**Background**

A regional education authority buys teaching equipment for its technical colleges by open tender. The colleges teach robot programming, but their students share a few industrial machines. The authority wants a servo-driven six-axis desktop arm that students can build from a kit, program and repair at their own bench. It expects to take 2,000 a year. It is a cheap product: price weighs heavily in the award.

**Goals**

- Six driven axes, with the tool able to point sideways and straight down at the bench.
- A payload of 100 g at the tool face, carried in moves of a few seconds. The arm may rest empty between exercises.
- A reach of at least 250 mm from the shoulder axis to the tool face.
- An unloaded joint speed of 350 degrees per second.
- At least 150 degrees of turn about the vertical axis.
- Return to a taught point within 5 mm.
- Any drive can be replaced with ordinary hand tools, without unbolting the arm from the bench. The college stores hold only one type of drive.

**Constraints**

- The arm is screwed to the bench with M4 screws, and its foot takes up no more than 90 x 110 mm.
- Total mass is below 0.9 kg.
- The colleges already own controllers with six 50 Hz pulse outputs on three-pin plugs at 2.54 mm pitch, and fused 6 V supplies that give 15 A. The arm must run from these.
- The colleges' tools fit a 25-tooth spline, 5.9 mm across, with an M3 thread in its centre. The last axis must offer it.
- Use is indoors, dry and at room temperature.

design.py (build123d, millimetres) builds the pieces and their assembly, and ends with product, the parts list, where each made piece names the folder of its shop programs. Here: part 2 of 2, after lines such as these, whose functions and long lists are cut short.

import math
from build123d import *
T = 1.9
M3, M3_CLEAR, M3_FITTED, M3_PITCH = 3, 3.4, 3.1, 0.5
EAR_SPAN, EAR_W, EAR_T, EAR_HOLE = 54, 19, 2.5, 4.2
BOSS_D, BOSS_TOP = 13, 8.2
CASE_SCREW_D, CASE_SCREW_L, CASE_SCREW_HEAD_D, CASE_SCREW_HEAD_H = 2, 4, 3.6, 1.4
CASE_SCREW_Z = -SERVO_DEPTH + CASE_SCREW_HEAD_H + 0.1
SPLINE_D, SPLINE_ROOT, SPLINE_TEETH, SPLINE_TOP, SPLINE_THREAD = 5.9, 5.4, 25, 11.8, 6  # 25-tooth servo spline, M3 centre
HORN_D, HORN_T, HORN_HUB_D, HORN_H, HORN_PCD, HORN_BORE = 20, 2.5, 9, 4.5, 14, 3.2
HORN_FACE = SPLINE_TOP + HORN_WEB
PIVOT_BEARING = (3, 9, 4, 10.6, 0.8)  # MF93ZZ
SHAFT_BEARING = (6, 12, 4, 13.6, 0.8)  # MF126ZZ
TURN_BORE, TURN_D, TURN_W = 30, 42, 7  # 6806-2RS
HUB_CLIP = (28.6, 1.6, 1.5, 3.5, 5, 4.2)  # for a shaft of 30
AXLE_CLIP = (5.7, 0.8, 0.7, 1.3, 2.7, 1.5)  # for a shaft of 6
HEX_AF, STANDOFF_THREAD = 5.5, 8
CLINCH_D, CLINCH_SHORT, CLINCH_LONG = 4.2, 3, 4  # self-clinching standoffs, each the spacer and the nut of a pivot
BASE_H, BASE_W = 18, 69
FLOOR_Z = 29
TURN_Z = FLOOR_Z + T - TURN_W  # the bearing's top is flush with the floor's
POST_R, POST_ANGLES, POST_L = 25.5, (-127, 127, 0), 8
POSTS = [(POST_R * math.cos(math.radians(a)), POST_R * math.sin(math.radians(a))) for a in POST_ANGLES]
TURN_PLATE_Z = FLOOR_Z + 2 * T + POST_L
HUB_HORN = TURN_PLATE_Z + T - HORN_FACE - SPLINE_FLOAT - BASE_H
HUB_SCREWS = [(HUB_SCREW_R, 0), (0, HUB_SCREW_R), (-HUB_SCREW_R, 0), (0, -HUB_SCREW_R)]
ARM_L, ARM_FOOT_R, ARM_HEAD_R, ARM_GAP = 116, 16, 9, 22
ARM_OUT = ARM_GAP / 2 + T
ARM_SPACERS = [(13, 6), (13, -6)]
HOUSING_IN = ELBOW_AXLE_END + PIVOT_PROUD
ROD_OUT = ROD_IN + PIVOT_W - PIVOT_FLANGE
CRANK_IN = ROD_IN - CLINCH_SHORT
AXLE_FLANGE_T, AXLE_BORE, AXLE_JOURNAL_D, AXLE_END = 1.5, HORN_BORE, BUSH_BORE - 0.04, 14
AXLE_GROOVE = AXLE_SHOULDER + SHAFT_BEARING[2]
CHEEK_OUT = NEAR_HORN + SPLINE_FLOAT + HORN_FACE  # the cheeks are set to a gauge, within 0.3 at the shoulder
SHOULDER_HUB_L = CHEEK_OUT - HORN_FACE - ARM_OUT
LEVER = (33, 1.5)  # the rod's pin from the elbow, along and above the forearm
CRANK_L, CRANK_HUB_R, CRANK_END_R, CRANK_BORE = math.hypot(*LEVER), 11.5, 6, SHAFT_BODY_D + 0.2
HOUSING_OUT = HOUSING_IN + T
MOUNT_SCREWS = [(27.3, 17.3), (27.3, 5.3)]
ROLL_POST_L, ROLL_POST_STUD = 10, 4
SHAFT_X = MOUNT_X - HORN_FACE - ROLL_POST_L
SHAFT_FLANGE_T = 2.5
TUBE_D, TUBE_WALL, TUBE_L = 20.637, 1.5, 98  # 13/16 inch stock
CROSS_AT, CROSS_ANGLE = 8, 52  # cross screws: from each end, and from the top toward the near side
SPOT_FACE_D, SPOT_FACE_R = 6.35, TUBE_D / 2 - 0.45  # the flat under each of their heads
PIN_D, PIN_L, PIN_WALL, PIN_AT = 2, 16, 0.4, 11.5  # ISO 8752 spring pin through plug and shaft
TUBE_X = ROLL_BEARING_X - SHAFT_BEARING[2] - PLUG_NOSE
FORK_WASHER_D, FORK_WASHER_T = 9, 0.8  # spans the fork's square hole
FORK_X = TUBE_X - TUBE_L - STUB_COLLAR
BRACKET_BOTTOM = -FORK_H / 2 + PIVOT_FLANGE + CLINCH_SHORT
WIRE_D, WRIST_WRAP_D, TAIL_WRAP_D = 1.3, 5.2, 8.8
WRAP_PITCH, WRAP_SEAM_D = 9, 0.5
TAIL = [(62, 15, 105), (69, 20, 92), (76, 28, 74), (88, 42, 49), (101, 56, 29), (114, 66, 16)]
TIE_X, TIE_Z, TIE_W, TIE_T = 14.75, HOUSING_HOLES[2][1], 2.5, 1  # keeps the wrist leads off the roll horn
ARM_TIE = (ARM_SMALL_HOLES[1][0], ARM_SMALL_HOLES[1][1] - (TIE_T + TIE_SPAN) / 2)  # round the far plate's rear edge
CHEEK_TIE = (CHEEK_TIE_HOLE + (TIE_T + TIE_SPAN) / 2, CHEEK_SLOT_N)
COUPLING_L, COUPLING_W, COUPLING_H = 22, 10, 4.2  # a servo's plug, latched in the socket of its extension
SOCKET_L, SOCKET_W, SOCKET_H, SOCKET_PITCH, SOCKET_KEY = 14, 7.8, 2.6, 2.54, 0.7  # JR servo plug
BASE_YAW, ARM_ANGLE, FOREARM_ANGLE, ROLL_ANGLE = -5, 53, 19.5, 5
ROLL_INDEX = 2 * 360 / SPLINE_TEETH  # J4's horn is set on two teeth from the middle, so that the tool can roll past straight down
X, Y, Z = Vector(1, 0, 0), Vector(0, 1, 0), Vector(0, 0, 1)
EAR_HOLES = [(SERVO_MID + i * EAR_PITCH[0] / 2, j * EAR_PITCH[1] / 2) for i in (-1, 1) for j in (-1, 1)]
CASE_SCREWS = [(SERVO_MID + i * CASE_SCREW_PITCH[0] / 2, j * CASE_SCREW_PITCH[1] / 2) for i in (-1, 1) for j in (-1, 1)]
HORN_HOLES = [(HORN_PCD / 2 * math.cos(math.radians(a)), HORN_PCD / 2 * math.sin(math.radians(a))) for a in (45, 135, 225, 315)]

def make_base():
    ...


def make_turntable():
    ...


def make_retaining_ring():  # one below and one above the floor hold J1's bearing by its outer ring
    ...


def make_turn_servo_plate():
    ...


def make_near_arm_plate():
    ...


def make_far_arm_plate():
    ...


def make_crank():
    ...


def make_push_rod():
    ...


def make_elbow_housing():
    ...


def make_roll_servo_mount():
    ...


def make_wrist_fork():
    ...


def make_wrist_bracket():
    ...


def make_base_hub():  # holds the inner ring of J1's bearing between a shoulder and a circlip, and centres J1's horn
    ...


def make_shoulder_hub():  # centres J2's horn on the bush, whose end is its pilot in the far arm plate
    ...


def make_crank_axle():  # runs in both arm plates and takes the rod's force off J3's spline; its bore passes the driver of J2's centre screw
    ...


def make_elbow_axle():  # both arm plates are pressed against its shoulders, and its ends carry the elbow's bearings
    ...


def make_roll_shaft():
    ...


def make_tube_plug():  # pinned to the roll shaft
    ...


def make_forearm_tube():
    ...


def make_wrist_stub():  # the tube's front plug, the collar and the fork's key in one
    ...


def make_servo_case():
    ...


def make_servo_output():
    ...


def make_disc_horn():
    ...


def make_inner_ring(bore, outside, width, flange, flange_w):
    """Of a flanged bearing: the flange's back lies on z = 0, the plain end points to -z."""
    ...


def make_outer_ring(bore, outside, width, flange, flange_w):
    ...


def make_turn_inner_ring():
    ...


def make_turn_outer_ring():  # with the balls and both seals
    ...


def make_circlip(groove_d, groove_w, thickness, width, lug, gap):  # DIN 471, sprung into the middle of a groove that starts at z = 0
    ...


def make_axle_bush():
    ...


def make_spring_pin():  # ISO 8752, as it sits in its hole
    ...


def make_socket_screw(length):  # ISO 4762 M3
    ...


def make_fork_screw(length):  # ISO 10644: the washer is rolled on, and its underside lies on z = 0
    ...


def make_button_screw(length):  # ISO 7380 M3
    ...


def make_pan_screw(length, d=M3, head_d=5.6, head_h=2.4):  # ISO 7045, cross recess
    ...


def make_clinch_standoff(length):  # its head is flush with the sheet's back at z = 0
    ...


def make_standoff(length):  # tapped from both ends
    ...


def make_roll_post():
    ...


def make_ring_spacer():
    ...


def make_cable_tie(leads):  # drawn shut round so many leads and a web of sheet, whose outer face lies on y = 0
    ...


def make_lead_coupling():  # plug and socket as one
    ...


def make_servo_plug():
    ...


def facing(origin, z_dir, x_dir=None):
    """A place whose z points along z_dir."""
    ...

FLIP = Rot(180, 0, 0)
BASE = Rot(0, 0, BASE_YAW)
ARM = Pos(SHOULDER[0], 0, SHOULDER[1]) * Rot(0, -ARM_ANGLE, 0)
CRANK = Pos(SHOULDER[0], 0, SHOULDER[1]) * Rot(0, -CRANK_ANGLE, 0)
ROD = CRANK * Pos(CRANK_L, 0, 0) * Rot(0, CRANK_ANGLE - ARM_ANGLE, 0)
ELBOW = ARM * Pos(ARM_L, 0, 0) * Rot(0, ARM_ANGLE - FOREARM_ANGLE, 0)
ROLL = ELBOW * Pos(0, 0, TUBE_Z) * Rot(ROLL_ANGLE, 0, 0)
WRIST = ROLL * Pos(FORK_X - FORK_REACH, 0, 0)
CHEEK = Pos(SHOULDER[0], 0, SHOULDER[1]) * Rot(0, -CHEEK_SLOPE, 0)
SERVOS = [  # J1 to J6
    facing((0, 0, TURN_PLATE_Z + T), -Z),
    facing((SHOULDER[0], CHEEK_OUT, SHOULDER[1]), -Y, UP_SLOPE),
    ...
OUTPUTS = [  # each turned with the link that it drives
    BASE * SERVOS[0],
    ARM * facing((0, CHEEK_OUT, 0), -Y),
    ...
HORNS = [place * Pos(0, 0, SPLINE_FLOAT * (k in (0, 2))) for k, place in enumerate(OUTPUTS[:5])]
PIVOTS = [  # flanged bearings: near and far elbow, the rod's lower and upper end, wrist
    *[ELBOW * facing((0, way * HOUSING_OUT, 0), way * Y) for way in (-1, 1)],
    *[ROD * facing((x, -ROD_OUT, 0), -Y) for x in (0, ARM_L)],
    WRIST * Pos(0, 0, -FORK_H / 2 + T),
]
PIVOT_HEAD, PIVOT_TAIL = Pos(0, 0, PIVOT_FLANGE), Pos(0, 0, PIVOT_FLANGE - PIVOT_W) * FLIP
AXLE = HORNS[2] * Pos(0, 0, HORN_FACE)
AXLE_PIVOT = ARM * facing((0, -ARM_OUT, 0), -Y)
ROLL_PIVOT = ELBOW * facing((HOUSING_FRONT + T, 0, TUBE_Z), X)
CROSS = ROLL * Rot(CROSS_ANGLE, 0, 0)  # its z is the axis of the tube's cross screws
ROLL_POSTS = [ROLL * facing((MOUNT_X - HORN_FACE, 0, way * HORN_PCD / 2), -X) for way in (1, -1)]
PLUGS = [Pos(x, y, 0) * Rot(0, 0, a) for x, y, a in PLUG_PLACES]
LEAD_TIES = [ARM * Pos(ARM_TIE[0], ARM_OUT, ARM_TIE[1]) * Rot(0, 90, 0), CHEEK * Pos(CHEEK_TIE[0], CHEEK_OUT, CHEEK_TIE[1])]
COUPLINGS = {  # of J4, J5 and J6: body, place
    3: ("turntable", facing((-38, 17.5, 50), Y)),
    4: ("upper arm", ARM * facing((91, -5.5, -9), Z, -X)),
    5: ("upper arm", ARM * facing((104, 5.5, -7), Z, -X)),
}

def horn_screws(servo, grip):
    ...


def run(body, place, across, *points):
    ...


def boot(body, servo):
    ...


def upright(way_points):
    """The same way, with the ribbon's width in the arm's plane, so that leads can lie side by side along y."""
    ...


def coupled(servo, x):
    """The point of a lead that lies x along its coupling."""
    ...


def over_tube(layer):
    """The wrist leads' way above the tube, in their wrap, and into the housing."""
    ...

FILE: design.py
def through_housing(layer):
    """Down the housing's far side, through its tie, and in between the arm plates behind the elbow."""
    wall = HOUSING_IN - WIRE_D - 0.05 + layer
    return (run("housing", ELBOW, X + Z, (2, 12.6 + layer, 26), (10.5, wall, 20.5))
            + run("housing", ELBOW, X, (TIE_X, wall, TIE_Z + TIE_W), (TIE_X, wall, TIE_Z - TIE_W), (16.5, 10 + layer, -1)))


def arm_tie(layer):
    """Through the tie on the far arm plate, and down beside J1's servo: the first half of the shoulder's loop."""
    (x, z), y = ARM_TIE, ARM_GAP / 2 - 1.5 * WIRE_D - 0.05 + layer
    return upright(run("upper arm", ARM, Y, (x + TIE_W, y, z), (x - TIE_W, y, z), (14, 9.5 + layer, -17.5))
                   + run("turntable", Pos(), Y, (-18.5, 14.5 + layer, 71.5), (-29, 19 + layer, 65.5), (-41, 20 + layer, 65), (-47, 20 + layer, 63),
                         (-49.5, 20 + 1.5 * layer, 57.5), (-47.5, 20 + 2 * layer, 52), (-42.5, 20 + 2 * layer, 49.5)))


def cheek_tie(layer):
    """The end of the shoulder's loop, through the tie on the far cheek, and up to the tail."""
    (x, z), y = CHEEK_TIE, CHEEK_OUT - T - 1.5 * WIRE_D - 0.05 + layer
    return upright(run("turntable", Pos(), Y, (-9, 24.5 + 2.5 * layer, 52.5)) + run("turntable", CHEEK, Y, (x, y, z - TIE_W), (x, y, z + TIE_W))
                   + run("turntable", Pos(), Y, (3.5, 28 + layer, 70), (6, 28 + layer, 81), (12, 28 + layer, 88.5), (23, 27 + layer, 90.5), (34, 24 + layer, 99),
                         (44, 20 + layer, 109), (55, 16 + layer, 111.5)))


def in_tail(layer):
    points = [(x, y + layer, z) for x, y, z in TAIL]
    return run("turntable", Pos(), X + Z / 2, *points[:2]) + run("base", Pos(), X + Z, *points[2:])


def tail(rank):
    """The six leads lie on each other in the wrapped tail, and fan out to their plugs."""
    return in_tail((rank - 2.5) * WIRE_D) + run("base", PLUGS[rank], Y, (-7, 0, SOCKET_H), (0, 0, SOCKET_H / 2))


def through(way_points, offset=0.0, start=None, end=None):
    """A cable's points with their directions, offset across the ribbon."""
    out, last = [], None
    for k, (body, point, across) in enumerate(way_points):
        before, after = way_points[max(k - 1, 0)][1], way_points[min(k + 1, len(way_points) - 1)][1]
        heading = (sum((v.normalized() for v in (point - before, after - point) if v.length), Vector())).normalized()
        heading = start if start and k == 0 else end if end and k == len(way_points) - 1 else heading
        across = (across - heading * across.dot(heading)).normalized()
        last = across if last is None or across.dot(last) > 0 else -across
        out.append([body, [round(v, 2) for v in point + last * offset], [round(v, 3) for v in heading]])
    return out


def wrap_seam(way_points, d):
    """The edge of a spiral wrap, once round in each WRAP_PITCH."""
    line = Spline(*[point for _, point, _ in way_points])
    steps = round(4 * line.length / WRAP_PITCH)
    seam = []
    for k in range(steps + 1):
        centre, heading = line @ (k / steps), line % (k / steps)
        out = (heading.cross(Y).normalized() * d / 2).rotate(Axis((0, 0, 0), heading), 90 * k)
        seam.append((min(way_points, key=lambda p: (p[1] - centre).length)[0], centre + out, out))
    return seam


# Each lead runs from its servo's boot to its plug at the tail, or to its coupling, from where an extension goes on
LEADS = [  # J1 to J6
    boot("turntable", 0) + run("turntable", Pos(), Y, (20, 0, 73), (19, 1, 82), (17, 2, 92), (17.5, 4, 102), (23, 6, 109), (34, 9, 112), (51, 12, 112)),
    boot("turntable", 1) + run("turntable", Pos(), X + Z + Y, (-51, 57.5, 96)) + run("turntable", Pos(), Y + Z, (-44, 56, 100.5), (-32, 54, 97))
    + run("turntable", Pos(), Z, (-9, 48, 89), (10, 43, 85), (21, 39, 85), (32, 34, 91), (40, 28, 103), (48, 23, 112), (57, 19.5, 112)),
    boot("turntable", 2) + run("turntable", Pos(), X + Z, (-53.5, -63, 92.5))
    + run("turntable", Pos(), Z, (-48.5, -70, 95), (-36, -66.5, 97), (-17, -56, 98), (3, -39, 97), (20, -22, 100), (38, -6, 107), (53, 7, 111)),
    boot("housing", 3) + run("housing", ELBOW, Y, (46.5, 0, -1.5), (40, 0, -8)) + run("housing", ELBOW, X + Y, (33, 0, -18))
    + run("housing", Pos(), X + Y / 2, (65.5, 3, 150)) + run("housing", Pos(), X, (62, 8, 132))
    + upright(run("upper arm", Pos(), Y, (58.5, 12, 119), (50, 14.5, 114.5), (40, 15, 110), (28, 14, 100), (16, 11, 95), (3, 8, 96), (-6, 7, 95))) + arm_tie(-WIRE_D),
    boot("forearm", 4) + run("forearm", WRIST, Y, (-22, 0, 48), (-36, 1.5, 37)) + run("forearm", WRIST, Z, (-36, 8, 32), (-25, 12.5, 33.5), (-2, 12.8, 35))
    + over_tube(-WIRE_D / 2) + through_housing(-WIRE_D / 2) + run("upper arm", ARM, Z, (123, 3, -14), (113, -3, -12)) + run("upper arm", ARM, Y, (100, -5.5, -9)),
    boot("wrist", 5) + run("wrist", WRIST, Y, (-49, 13, 1)) + run("wrist", WRIST, Y + Z - X, (-45.5, 13, 10)) + run("forearm", WRIST, Z - X, (-21, 16, 28))
    + run("forearm", WRIST, Z, (-4, 14.5, 32)) + over_tube(WIRE_D / 2) + through_housing(WIRE_D / 2) + run("upper arm", ARM, Y + Z, (123, 7.5, -13))
    + run("upper arm", ARM, Y, (112, 5.5, -8.5)),
]
EXTENSIONS = {
    3: cheek_tie(-WIRE_D),
    4: run("upper arm", ARM, Y, (60, -5, -10)) + run("upper arm", ARM, Y + Z, (46, 2, -11.5)) + run("upper arm", ARM, Z, (33, 8.5, -13))
    + arm_tie(0) + run("turntable", Pos(), Z, (-19, 20.5, 48.5)) + cheek_tie(0),
    5: run("upper arm", ARM, Y, (72, 5.5, -9.5)) + run("upper arm", ARM, Y + Z, (54, 7.5, -11)) + run("upper arm", ARM, Z, (35, 9.5, -14))
    + arm_tie(WIRE_D) + run("turntable", Pos(), Z, (-19, 22.5, 48.5)) + cheek_tie(WIRE_D),
}
TAIL_ORDER = (2, 0, 3, 4, 5, 1)  # the servos, as their leads lie in the tail
WIRES = [(-WIRE_D, "brown plastic"), (0, "red plastic"), (WIRE_D, "orange plastic")]


def ribbons():
    """Each lead and extension: its way, and its headings at both ends."""
    def heading(place):
        return (place * Pos(X)).position - place.position

    for rank, k in enumerate(TAIL_ORDER):
        if k in COUPLINGS:
            yield LEADS[k] + coupled(k, 0), heading(SERVOS[k]), heading(COUPLINGS[k][1])
            yield coupled(k, COUPLING_L) + EXTENSIONS[k] + tail(rank), heading(COUPLINGS[k][1]), heading(PLUGS[rank])
        else:
            yield LEADS[k] + tail(rank), heading(SERVOS[k]), heading(PLUGS[rank])


if __name__ == "__main__":
    case, output, horn, ring = make_servo_case(), make_servo_output(), make_disc_horn(), make_retaining_ring()
    case_screw = make_pan_screw(CASE_SCREW_L, CASE_SCREW_D, CASE_SCREW_HEAD_D, CASE_SCREW_HEAD_H)
    button = {length: make_button_screw(length) for length in (5, 6, 8, 12, 16)}
    socket = {length: make_socket_screw(length) for length in (6, 8, 14)}
    inner_ring, outer_ring = make_inner_ring(*PIVOT_BEARING), make_outer_ring(*PIVOT_BEARING)
    shaft_inner_ring, shaft_outer_ring = make_inner_ring(*SHAFT_BEARING), make_outer_ring(*SHAFT_BEARING)
    post, arm_spacer, ring_spacer, roll_post = make_standoff(POST_L), make_standoff(ARM_GAP), make_ring_spacer(), make_roll_post()
    cross_screw, pivot_standoff = make_pan_screw(6), make_clinch_standoff(CLINCH_SHORT)
    lead_tie, coupling, servo_plug = make_cable_tie(3), make_lead_coupling(), make_servo_plug()

    assembly = Compound(children=[
        BASE * make_base(),  # Base-1
        BASE * Pos(0, 0, BASE_H) * make_base_hub(),  # Base hub-1
        Pos(0, 0, TURN_Z) * make_turn_inner_ring(),  # Turn inner ring-1
        Pos(0, 0, TURN_Z) * make_turn_outer_ring(),  # Turn outer ring-1
        Pos(0, 0, TURN_Z + TURN_W) * make_circlip(*HUB_CLIP),  # Hub circlip-1
        *[Pos(0, 0, z) * ring for z in (TURN_Z - T, TURN_Z + TURN_W)],  # Retaining ring
        Pos(0, 0, FLOOR_Z) * make_turntable(),  # Turntable-1
        Pos(0, 0, TURN_PLATE_Z) * make_turn_servo_plate(),  # Turn servo plate-1
        ARM * facing((0, -ARM_GAP / 2, 0), -Y) * make_near_arm_plate(),  # Near arm plate-1
        ARM * facing((0, ARM_OUT, 0), -Y) * make_far_arm_plate(),  # Far arm plate-1
        HORNS[1] * Pos(0, 0, HORN_FACE) * make_shoulder_hub(),  # Shoulder hub-1
        ARM * facing((0, ARM_GAP / 2, 0), Y) * make_axle_bush(),  # Axle bush-1
        AXLE * make_crank_axle(),  # Crank axle-1
        AXLE * Pos(0, 0, AXLE_GROOVE) * make_circlip(*AXLE_CLIP),  # Axle circlip-1
        CRANK * facing((0, -CRANK_IN, 0), -Y) * make_crank(),  # Crank-1
        ROD * facing((0, -ROD_OUT + T, 0), -Y) * make_push_rod(),  # Push rod-1
        ARM * facing((ARM_L, 0, 0), Y) * make_elbow_axle(),  # Elbow axle-1
        ELBOW * make_elbow_housing(),  # Elbow housing-1
        ELBOW * make_roll_servo_mount(),  # Roll servo mount-1
        ROLL * facing((SHAFT_X, 0, 0), -X, -Y) * make_roll_shaft(),  # Roll shaft-1
        CROSS * facing((TUBE_X, 0, 0), X, Y) * make_tube_plug(),  # Tube plug-1
        CROSS * facing((TUBE_X - PIN_AT, 0, 0), Y, Z) * make_spring_pin(),  # Spring pin-1
        CROSS * facing((TUBE_X, 0, 0), -X, -Y) * make_forearm_tube(),  # Forearm tube-1
        ROLL * facing((TUBE_X - TUBE_L, 0, 0), -X, -Y) * make_wrist_stub(),  # Wrist stub-1
        ROLL * Pos(FORK_X, 0, 0) * make_wrist_fork(),  # Wrist fork-1
        WRIST * make_wrist_bracket(),  # Wrist bracket-1
        *[place * case for place in SERVOS],  # Servo case
        *[place * output for place in OUTPUTS],  # Servo output
        *[place * Pos(x, y, CASE_SCREW_Z) * FLIP * case_screw for place in SERVOS for x, y in CASE_SCREWS],  # Servo case screw
        *[HORNS[k] * horn for k in (0, 1, 2, 4)],  # Disc horn
        HORNS[3] * horn,  # Roll horn-1
        *[place * inner_ring for place in PIVOTS],  # Pivot inner ring
        *[place * outer_ring for place in PIVOTS],  # Pivot outer ring
        *[place * shaft_inner_ring for place in (AXLE_PIVOT, ROLL_PIVOT)],  # Shaft inner ring
        *[place * shaft_outer_ring for place in (AXLE_PIVOT, ROLL_PIVOT)],  # Shaft outer ring
        *[place * Pos(x, y, -EAR_T) * FLIP * socket[6] for place in SERVOS for x, y in EAR_HOLES],  # Ear screw
        *[BASE * Pos(x, y, BASE_H - T) * FLIP * button[6] for x, y in HUB_SCREWS],  # Deck screw
        *[place * button[16] for place in horn_screws(0, HUB_HORN + T)],  # Base hub screw
        *[place * button[12] for place in horn_screws(1, SHOULDER_HUB_L + T)],  # Shoulder hub screw
        *[place * button[6] for place in horn_screws(2, AXLE_FLANGE_T + T)],  # Crank screw
        *[place * button[5] for place in horn_screws(4, T)],  # Horn screw
        *[HORNS[k] * Pos(0, 0, HORN_FACE) * button[6] for k in (1, 3, 4)],  # Spline screw
        *[Pos(x, y, TURN_Z - T) * FLIP * socket[14] for x, y in POSTS],  # Ring screw
        *[Pos(x, y, TURN_Z) * ring_spacer for x, y in POSTS],  # Ring spacer
        *[Pos(x, y, TURN_PLATE_Z - POST_L) * post for x, y in POSTS],  # Post
        *[Pos(x, y, TURN_PLATE_Z + T) * button[6] for x, y in POSTS],  # Post screw
        *[ARM * facing((x, -ARM_GAP / 2, z), Y) * arm_spacer for x, z in ARM_SPACERS],  # Arm spacer
        *[ARM * facing((x, way * ARM_OUT, z), way * Y) * button[8] for way in (-1, 1) for x, z in ARM_SPACERS],  # Arm screw
        *[place * socket[8] for place in (*[p * PIVOT_HEAD for p in PIVOTS[:4]], PIVOTS[4] * PIVOT_TAIL)],  # Pivot screw
        CRANK * facing((CRANK_L, -CRANK_IN, 0), -Y) * pivot_standoff,  # Pivot standoff-1
        WRIST * Pos(0, 0, BRACKET_BOTTOM + T) * FLIP * pivot_standoff,  # Pivot standoff-2
        ELBOW * facing((LEVER[0], -HOUSING_IN, LEVER[1]), -Y) * make_clinch_standoff(CLINCH_LONG),  # Lever standoff-1
        *[ELBOW * facing((x, way * HOUSING_OUT, z), way * Y) * button[5] for way in (-1, 1) for x, z in MOUNT_SCREWS],  # Mount screw
        *[place * roll_post for place in ROLL_POSTS],  # Roll post
        *[place * Pos(0, 0, ROLL_POST_L + SHAFT_FLANGE_T) * button[8] for place in ROLL_POSTS],  # Roll flange screw
        *[CROSS * Pos(x, 0, SPOT_FACE_R) * cross_screw for x in (TUBE_X - CROSS_AT, TUBE_X - TUBE_L + CROSS_AT)],  # Cross screw
        ROLL * facing((FORK_X - T, 0, 0), -X) * make_fork_screw(8),  # Fork screw-1
        ELBOW * Pos(TIE_X, HOUSING_OUT, TIE_Z) * make_cable_tie(2),  # Cable tie-1
        *[place * lead_tie for place in LEAD_TIES],  # Lead tie
        *[place * coupling for _, place in COUPLINGS.values()],  # Lead coupling
        *[place * servo_plug for place in PLUGS],  # Servo plug
    ])

    def copies(name, *numbers):
        return [f"{name}-{n}" for n in numbers]

    def four(name, k=1):
        """The k-th set of four copies."""
        return copies(name, *range(4 * k - 3, 4 * k + 1))

    def servo(k):
        return [f"Servo case-{k}", f"Servo output-{k}", *four("Servo case screw", k)]

    def mounted_case(k):
        return [f"Servo case-{k}", *four("Servo case screw", k), *four("Ear screw", k)]

    def bearing(kind, k):
        return [f"{kind} inner ring-{k}", f"{kind} outer ring-{k}"]

    def point(place, x=0, y=0, z=0):
        return [round(v, 3) for v in (place * Pos(x, y, z)).position]

    def way(place, direction=Z):
        return [round(v, 6) for v in (place * Pos(direction)).position - place.position]

    def put(names, place=None, direction=Z, travel=30):
        """A step of the order: these come from that direction of a place."""
        names = [names] if isinstance(names, str) else names
        return {"put": names, "from": way(place, direction), "travel": travel} if place else {"put": names}

    def ear_screws(k):
        return put(four("Ear screw", k), SERVOS[k - 1], -Z, 45)

    def thread(d, start, end, male=False):
        return {"male": male, "d": d, "pitch": M3_PITCH, "from": list(start), "to": list(end)}

    def made(folder, material, finish):
        return {"folder": folder, "material": material, "finish": finish}

    def sheet(folder):
        return made(folder, "aluminium 5052-H32", "anodised aluminium")

    def plated(name):
        return {"bought": name, "finish": "zinc steel"}

    def standoff(length, grams):
        depth = min(STANDOFF_THREAD, length / 2)
        return {"bought": f"hexagon standoff M3 x {length}, female-female, 5.5 across flats, brass", "material": "brass", "finish": "brass", "grams": grams,
                "threads": [thread(M3, (0, 0, 0), (0, 0, depth)), thread(M3, (0, 0, length), (0, 0, length - depth))]}

    SERVO = "hobby servo MG996R, standard 55 g, metal gears, 180 deg, 1 N m at 6 V, 2 A"
    RACES = {"material": "bearing steel 100Cr6", "finish": "steel"}
    B6806 = {"bought": "deep groove ball bearing 6806-2RS, 30 x 42 x 7, 2.9 kN", **RACES}
    MF93 = {"bought": "flanged ball bearing MF93ZZ, 3 x 9 x 4", **RACES}
    MF126 = {"bought": "flanged ball bearing MF126ZZ, 6 x 12 x 4", **RACES}
    CLIP = {"material": "spring steel", "finish": "blackened spring steel"}
    TIE = {"bought": "nylon cable tie, 2.5 wide, tail cut off", "material": "pa6", "finish": "black plastic", "grams": 0.1, "flexible": True}
    HORN = {"bought": "servo disc horn 25T, 20 across, 4 x M3 on 14", "material": "aluminium", "grams": 2,
            "threads": [thread(M3, (x, y, HORN_FACE), (x, y, HORN_FACE - HORN_T)) for x, y in HORN_HOLES]}
    STALL, STEADY, SPEED = 1.0, 0.33, 350  # N m, N m and deg/s of each servo at 6 V
    DOWNWARD = Pos() * FLIP

    def tool_down(shoulder, elbow):
        return {"shoulder": shoulder, "elbow": elbow, "roll": 90 - ROLL_ANGLE, "bend": FOREARM_ANGLE + shoulder + elbow}

    product = {
        "name": "Desktop six-axis servo arm",
        "yearly": 2000,
        "pieces": {
            "Base": sheet("base"),
            "Turntable": sheet("turntable"),
            "Retaining ring": sheet("retaining_ring"),
            "Turn servo plate": sheet("turn_servo_plate"),
            "Near arm plate": sheet("near_arm_plate"),
            "Far arm plate": sheet("far_arm_plate"),
            "Crank": sheet("crank"),
            "Push rod": sheet("push_rod"),
            "Elbow housing": sheet("elbow_housing"),
            "Roll servo mount": sheet("roll_servo_mount"),
            "Wrist fork": sheet("wrist_fork"),
            "Wrist bracket": sheet("wrist_bracket"),
            "Forearm tube": made("forearm_tube", "aluminium 6063-T6", "polished aluminium"),
            "Tube plug": made("tube_plug", "aluminium 6061-T6", "plain aluminium"),
            "Wrist stub": made("wrist_stub", "aluminium 6061-T6", "black anodised"),
            "Base hub": made("base_hub", "aluminium 6061-T6", "plain aluminium"),
            "Shoulder hub": made("shoulder_hub", "aluminium 6061-T6", "plain aluminium"),
            "Crank axle": made("crank_axle", "free-cutting steel 11SMnPb30", "blackened steel"),
            "Elbow axle": made("elbow_axle", "free-cutting steel 11SMnPb30", "blackened steel"),
            "Roll shaft": made("roll_shaft", "free-cutting steel 11SMnPb30", "blackened steel"),
            "Servo case": {"bought": SERVO, "material": "pa6, glass-filled", "finish": "black plastic", "grams": 53},
            "Servo output": {"bought": SERVO, "material": "brass", "finish": "brass", "grams": 1.2,
                             "threads": [thread(M3, (0, 0, SPLINE_TOP), (0, 0, SPLINE_TOP - SPLINE_THREAD))]},
            "Servo case screw": {"bought": SERVO, "material": "steel", "finish": "zinc steel", "grams": 0.2},
            "Disc horn": {**HORN, "finish": "black paint"},
            "Roll horn": {**HORN, "finish": "plain aluminium"},
            "Turn inner ring": {**B6806, "grams": 10.2},
            "Turn outer ring": {**B6806, "grams": 14.8},
            "Pivot inner ring": {**MF93, "grams": 0.3},
            "Pivot outer ring": {**MF93, "grams": 1},
            "Shaft inner ring": {**MF126, "grams": 0.6},
            "Shaft outer ring": {**MF126, "grams": 1.3},
            "Axle bush": {"bought": "wrapped composite bush 6 x 8 x 6", "material": "mild steel strip with sintered bronze and PTFE lining",
                          "finish": "tin-plated steel", "grams": 0.99},
            "Hub circlip": {"bought": "shaft circlip DIN 471 30 x 1.5, groove 28.6 x 1.6", **CLIP, "grams": 3.2, "flexible": True},
            "Axle circlip": {"bought": "shaft circlip DIN 471 6 x 0.7, groove 5.7 x 0.8", **CLIP, "grams": 0.14, "flexible": True},
            "Spring pin": {"bought": "slotted spring pin ISO 8752 2 x 16, heavy duty, 2.82 kN", **CLIP, "grams": 0.24, "flexible": True},
            # Every screw goes in with medium threadlocker: at 0.5 N m in tapped sheet, clinch standoffs and roll posts (their studs too), else at 0.9
            "Ear screw": plated("ISO4762 M3x6"),
            "Deck screw": plated("ISO7380 M3x6"),
            "Base hub screw": plated("ISO7380 M3x16"),
            "Shoulder hub screw": plated("ISO7380 M3x12"),
            "Crank screw": plated("ISO7380 M3x6"),
            "Horn screw": plated("ISO7380 M3x5"),
            "Spline screw": plated("ISO7380 M3x6"),
            "Ring screw": plated("ISO4762 M3x14"),
            "Post screw": plated("ISO7380 M3x6"),
            "Arm screw": plated("ISO7380 M3x8"),
            "Pivot screw": plated("ISO4762 M3x8"),
            "Mount screw": plated("ISO7380 M3x5"),
            "Roll flange screw": plated("ISO7380 M3x8"),
            "Cross screw": plated("ISO7045 M3x6"),
            "Fork screw": {**plated("socket cap screw M3 x 8 with captive washer 9 x 0.8, ISO 10644"), "material": "steel", "grams": 1.2,
                           "threads": [thread(M3, (0, 0, 0), (0, 0, FORK_WASHER_T - 8), male=True)]},
            "Pivot standoff": plated("STANDOFF M3x3"),
            "Lever standoff": plated("STANDOFF M3x4"),
            "Ring spacer": {"bought": "aluminium round spacer M3 x 5, plain, outside 6", "material": "aluminium", "finish": "plain aluminium", "grams": 0.27},
            "Post": standoff(POST_L, 1.41),
            "Arm spacer": standoff(ARM_GAP, 4.1),
            "Roll post": {"bought": "hexagon standoff M3 x 10 + 4, male-female, 5.5 across flats, brass", "material": "brass", "finish": "brass", "grams": 2,
                          "threads": [thread(M3, (0, 0, 0), (0, 0, -ROLL_POST_STUD), male=True), thread(M3, (0, 0, ROLL_POST_L), (0, 0, ROLL_POST_L - STANDOFF_THREAD))]},
            "Cable tie": TIE,
            "Lead tie": TIE,
            "Lead coupling": {"bought": "JR plug in the latching socket of a servo extension, 22 AWG, keyed, 3 A", "material": "pa6", "finish": "black plastic", "grams": 1},
            "Servo plug": {"bought": "JR servo plug, 3 contacts at 2.54, keyed, 3 A", "material": "pa6", "finish": "black plastic", "grams": 0.4},
        },
        "bodies": {
            "base": ["Base-1"],
            "turntable": ["Turntable-1", "Turn outer ring-1", *copies("Retaining ring", 1, 2), "Turn servo plate-1", *mounted_case(1), *mounted_case(2), *mounted_case(3),
                          *[c for name in ("Ring screw", "Ring spacer", "Post", "Post screw") for c in copies(name, 1, 2, 3)], "Lead tie-2", "Lead coupling-1"],
            "upper arm": ["Near arm plate-1", "Far arm plate-1", "Shoulder hub-1", "Axle bush-1", "Disc horn-2", "Servo output-2", "Spline screw-1",
                          *four("Shoulder hub screw"), *copies("Arm spacer", 1, 2), *four("Arm screw"), "Shaft outer ring-1", "Elbow axle-1",
                          *copies("Pivot inner ring", 1, 2), *copies("Pivot screw", 1, 2), "Lead tie-1", *copies("Lead coupling", 2, 3)],
            "crank": ["Crank-1", "Crank axle-1", "Axle circlip-1", "Shaft inner ring-1", "Disc horn-3", "Servo output-3", *four("Crank screw"),
                      "Pivot standoff-1", "Pivot inner ring-3", "Pivot screw-3"],
            "rod": ["Push rod-1", *copies("Pivot outer ring", 3, 4)],
            "housing": ["Elbow housing-1", "Roll servo mount-1", *mounted_case(4), *four("Mount screw"), *copies("Pivot outer ring", 1, 2), "Shaft outer ring-2",
                        "Lever standoff-1", "Pivot inner ring-4", "Pivot screw-4", "Cable tie-1"],
            "forearm": ["Forearm tube-1", "Servo output-4", "Roll horn-1", "Spline screw-2", *copies("Roll post", 1, 2), *copies("Roll flange screw", 1, 2),
                        "Roll shaft-1", "Shaft inner ring-2", "Tube plug-1", "Spring pin-1", *copies("Cross screw", 1, 2), "Wrist stub-1", "Wrist fork-1",
                        "Fork screw-1", "Pivot outer ring-5", *mounted_case(5)],
            "wrist": ["Wrist bracket-1", "Servo output-5", "Disc horn-4", "Spline screw-3", *four("Horn screw"), "Pivot standoff-2", "Pivot inner ring-5",
                      "Pivot screw-5", *mounted_case(6)],
            "tool": ["Servo output-6"],
        },
        "joins": [
            ["Turn inner ring-1", "Base hub-1", "press"],
            ["Axle bush-1", "Shoulder hub-1", "press"],
            ["Elbow axle-1", "Near arm plate-1", "press"],
            ["Elbow axle-1", "Far arm plate-1", "press"],
            ["Spring pin-1", "Tube plug-1", "press"],
            ["Spring pin-1", "Roll shaft-1", "press"],
            ["Pivot standoff-1", "Crank-1", "press"],
            ["Pivot standoff-2", "Wrist bracket-1", "press"],
            ["Lever standoff-1", "Elbow housing-1", "press"],
            ["Cable tie-1", "Elbow housing-1", "tie"],
            ["Lead tie-1", "Far arm plate-1", "tie"],
            ["Lead tie-2", "Turntable-1", "tie"],
            # The flanged bearings take no more interference than PRESS, so they go in with retaining compound as well
            *[[f"Shaft outer ring-{k}", f"{plate}-1", "press"] for k, plate in enumerate(["Near arm plate", "Elbow housing"], 1)],
            *[[f"Pivot outer ring-{k}", f"{plate}-1", "press"] for k, plate in enumerate(["Push rod", "Push rod", "Wrist fork"], 3)],
        ],
        # A servo turns 180 deg; shoulder and elbow are held to what the linkage allows
        # J3's servo turns the crank by shoulder + elbow, so the controller also keeps that sum between -105 and 75
        "joints": [
            {"name": "turn", "type": "hinge", "on": "base", "moves": "turntable", "at": [0, 0, FLOOR_Z], "axis": [0, 0, 1], "range": [-90 + BASE_YAW, 90 + BASE_YAW]},
            {"name": "shoulder", "type": "hinge", "on": "turntable", "moves": "upper arm", "at": point(ARM), "axis": [0, -1, 0], "range": [-10, 110]},
            {"name": "elbow", "type": "hinge", "on": "upper arm", "moves": "housing", "at": point(ELBOW), "axis": [0, -1, 0], "range": [-95, 10]},
            {"name": "crank", "type": "hinge", "on": "turntable", "moves": "crank", "at": point(CRANK, y=-CRANK_IN), "axis": [0, -1, 0]},
            {"name": "crank pin", "type": "hinge", "on": "crank", "moves": "rod", "at": point(PIVOTS[2]), "axis": [0, -1, 0]},
            {"name": "roll", "type": "hinge", "on": "housing", "moves": "forearm", "at": point(ROLL_PIVOT), "axis": way(ROLL, X),
             "range": [ROLL_INDEX - 90 - ROLL_ANGLE, ROLL_INDEX + 90 - ROLL_ANGLE]},
            {"name": "bend", "type": "hinge", "on": "forearm", "moves": "wrist", "at": point(WRIST), "axis": way(WRIST, -Z), "range": [-60, 120]},
            {"name": "tool roll", "type": "hinge", "on": "wrist", "moves": "tool", "at": point(SERVOS[5], z=BOSS_TOP), "axis": way(SERVOS[5]), "range": [-90, 90]},
        ],
        "loops": [{"between": ["rod", "housing"], "at": point(PIVOTS[3]), "axis": [0, -1, 0]}],
        # J3's servo stands on the turntable and drives the elbow 1:1 through crank and rod
        # With the payload, shoulder and elbow each hold up to 0.47 N m: under half of stall, but over STEADY, as on every arm with these servos.
        # The payload is therefore for short moves; the controller parks the arm empty and drawn in, where both stay under STEADY.
        "drives": [{"joint": joint, "by": [f"Servo case-{k}", f"Servo output-{k}"], "rated": STEADY, "peak": STALL, "speed": SPEED, "brake": False,
                    **({"with": "shoulder"} if joint == "elbow" else {})}
                   for k, joint in enumerate(["turn", "shoulder", "elbow", "roll", "bend", "tool roll"], 1)],
        "tools": [{"on": "Servo output-6", "at": point(SERVOS[5], z=SPLINE_TOP), "payload_kg": 0.1}],
        # One rail: 6 V, 12 A at stall of all six, from the user's supply through a fuse, stop switch and servo controller.
        # Each servo holds its own motor, H-bridge, potentiometer and control board, and takes up to 2 A through its lead and plug:
        # brown ground, red 6 V, orange 50 Hz pulse. Plugs 1 to 6 serve J3, J1, J4, J5, J6 and J2. There are no brakes or other sensors.
        # J4, J5 and J6 go on in latched extensions, and are tied to the upper arm and the far cheek, so that no move pulls on a plug.
        # Free length of lead against its greatest span: wrist 269 to 232, elbow 158 to 137 (J4) and 116 to 108 (J5, J6), shoulder 110 to 66, turn 262 to 216.
        "cables": [
            *[{"d": WIRE_D, "finish": finish, "through": through(points, offset, start, end)} for points, start, end in ribbons() for offset, finish in WIRES],
            {"d": WRIST_WRAP_D, "finish": "clear", "through": through(over_tube(0))},
            {"d": TAIL_WRAP_D, "finish": "clear", "through": through(in_tail(0))},
            {"d": WRAP_SEAM_D, "finish": "clear", "through": through(wrap_seam(in_tail(0), TAIL_WRAP_D))},
        ],
        # Each servo is pushed into its horn, or its shaft into its bearing, before the screws that fix it go in: so it finds the joint's axis
        "order": [
            put("Base-1"),

            {"group": "turntable", "steps": [  # built upside down, on the posts in a nest
                put("Retaining ring-2"), put(copies("Post", 1, 2, 3), BASE), put("Turntable-1", DOWNWARD, travel=90),
                {"group": "hub", "steps": [
                    put("Base hub-1"), put(bearing("Turn", 1), BASE), put("Hub circlip-1", BASE), put("Disc horn-1", BASE), put(four("Base hub screw"), DOWNWARD)]},
                put("@hub", DOWNWARD),
                put(copies("Ring spacer", 1, 2, 3), DOWNWARD), put("Retaining ring-1", DOWNWARD), put(copies("Ring screw", 1, 2, 3), DOWNWARD)]},
            put("@turntable", BASE, travel=40),
            put(four("Deck screw"), DOWNWARD),
            {"group": "turn drive", "steps": [put("Turn servo plate-1"), put(servo(1), BASE), ear_screws(1)]},
            put("@turn drive", BASE, travel=90),
            put(copies("Post screw", 1, 2, 3), BASE, travel=90),
            {"group": "upper arm", "steps": [
                put("Near arm plate-1"), put(bearing("Shaft", 1), ARM, -Y), put("Elbow axle-1", ARM, Y),
                put(copies("Arm spacer", 1, 2), ARM, Y), put(copies("Arm screw", 1, 2), ARM, -Y),
                {"group": "crank", "steps": [
                    put("Crank-1"), put("Pivot standoff-1", ARM, Y), put("Crank axle-1", ARM, -Y, 40), put("Disc horn-3", ARM, -Y), put(four("Crank screw"), ARM, Y, 40)]},
                put("@crank", ARM, -Y, 50), put("Axle circlip-1", ARM, Y),
                {"group": "far side", "steps": [
                    put("Shoulder hub-1"), put("Axle bush-1", ARM, -Y), put("Far arm plate-1", ARM, -Y), put("Disc horn-2", ARM, Y),
                    put(four("Shoulder hub screw"), ARM, -Y), put("Spline screw-1", ARM, -Y)]},
                put("@far side", ARM, Y), put(copies("Arm screw", 3, 4), ARM, Y)]},
            put("@upper arm", BASE, travel=70),
            # J2's centre screw lies captive in the hub. A straight 2 mm driver draws it in through the near window and the crank axle, before J3's servo is there
            put(servo(2), SERVOS[1], -Z), ear_screws(2),
            put(servo(3), SERVOS[2], -Z), ear_screws(3),
            {"group": "elbow", "steps": [
                put("Elbow housing-1"), put("Lever standoff-1", ELBOW, Y, 12), put(bearing("Shaft", 2), ELBOW, X, 80),
                put("Roll servo mount-1", ELBOW, X),
                {"group": "roll drive", "steps": [
                    put(servo(4)), put("Roll horn-1", ELBOW, -X), put("Spline screw-2", ELBOW, -X), put(copies("Roll post", 1, 2), ELBOW, -X),
                    put("Roll shaft-1", ELBOW, -X), put(copies("Roll flange screw", 1, 2), ELBOW, -X, 60)]},
                put("@roll drive", ELBOW, X, 90), ear_screws(4),
                put(copies("Mount screw", 1, 2), ELBOW, -Y), put(copies("Mount screw", 3, 4), ELBOW, Y),
                put("Tube plug-1", ROLL, -X), put("Spring pin-1", CROSS, Y)]},
            put("@elbow", ELBOW, Z, 60),
            put(bearing("Pivot", 1), ARM, -Y), put("Pivot screw-1", ARM, -Y), put(bearing("Pivot", 2), ARM, Y), put("Pivot screw-2", ARM, Y),
            {"group": "rod", "steps": [put("Push rod-1"), put(bearing("Pivot", 3), ARM, -Y), put(bearing("Pivot", 4), ARM, -Y)]},
            put("@rod", ARM, -Y, 50), put(copies("Pivot screw", 3, 4), ARM, -Y, 50),
            put("Forearm tube-1", ROLL, -X), put("Cross screw-1", CROSS),
            put("Wrist stub-1", ROLL, -X), put("Cross screw-2", CROSS),
            {"group": "fork", "steps": [put("Wrist fork-1"), put(bearing("Pivot", 5), WRIST, Z, 60)]},
            put("@fork", ROLL, -X), put("Fork screw-1", ROLL, -X, 70),
            {"group": "bracket", "steps": [
                put("Wrist bracket-1"), put("Pivot standoff-2", WRIST, Z, 45), put("Disc horn-4", WRIST), put(four("Horn screw"), WRIST, -Z, 15)]},
            {"put": ["@bracket"], "path": [way(WRIST, Z * 2), way(WRIST, -X * 50)]},
            put(servo(5), WRIST), put("Spline screw-3", WRIST, -Z, 15), put("Pivot screw-5", WRIST, -Z), ear_screws(5),
            put(servo(6), SERVOS[5], -Z, 40), ear_screws(6),
            *[{"put": [name], "in_place": "tied"} for name in ("Cable tie-1", *copies("Lead tie", 1, 2))],
            put("Lead coupling-1", BASE, -X, 50), put(copies("Lead coupling", 2, 3), ARM, -Z, 15),
            put(copies("Servo plug", *range(1, len(PLUGS) + 1)), BASE),  # each comes on its lead
        ],
        "show": [
            {"move": {"turn": 45, **tool_down(45, -55)}, "seconds": 1.2},
            {"move": {**tool_down(78, -55), "tool roll": 90}, "seconds": 0.8},
            {"move": tool_down(40, -55), "seconds": 0.7},
            {"move": {"turn": -50, "tool roll": -90}, "seconds": 1.1},
            {"move": tool_down(78, -55), "seconds": 0.8},
            {"move": {"shoulder": 25, "elbow": -60, "roll": -30, "bend": 90}, "seconds": 1},
            {"move": {"turn": 0, "shoulder": 0, "elbow": 0, "roll": 0, "bend": 0, "tool roll": 0}, "seconds": 1},
        ],
        "stands": False,
        "mounted": ["Base-1"],
        "spec": {"grams": 715, "volts": 6,
                 "loads": [{"on": "Servo output-6", "newtons": 1, "way": [0, 0, -1], "at": point(SERVOS[5], z=SPLINE_TOP)},
                           *[{"joint": joint, "newton_metres": STALL} for joint in ("turn", "shoulder", "crank", "roll", "bend")]]},
    }
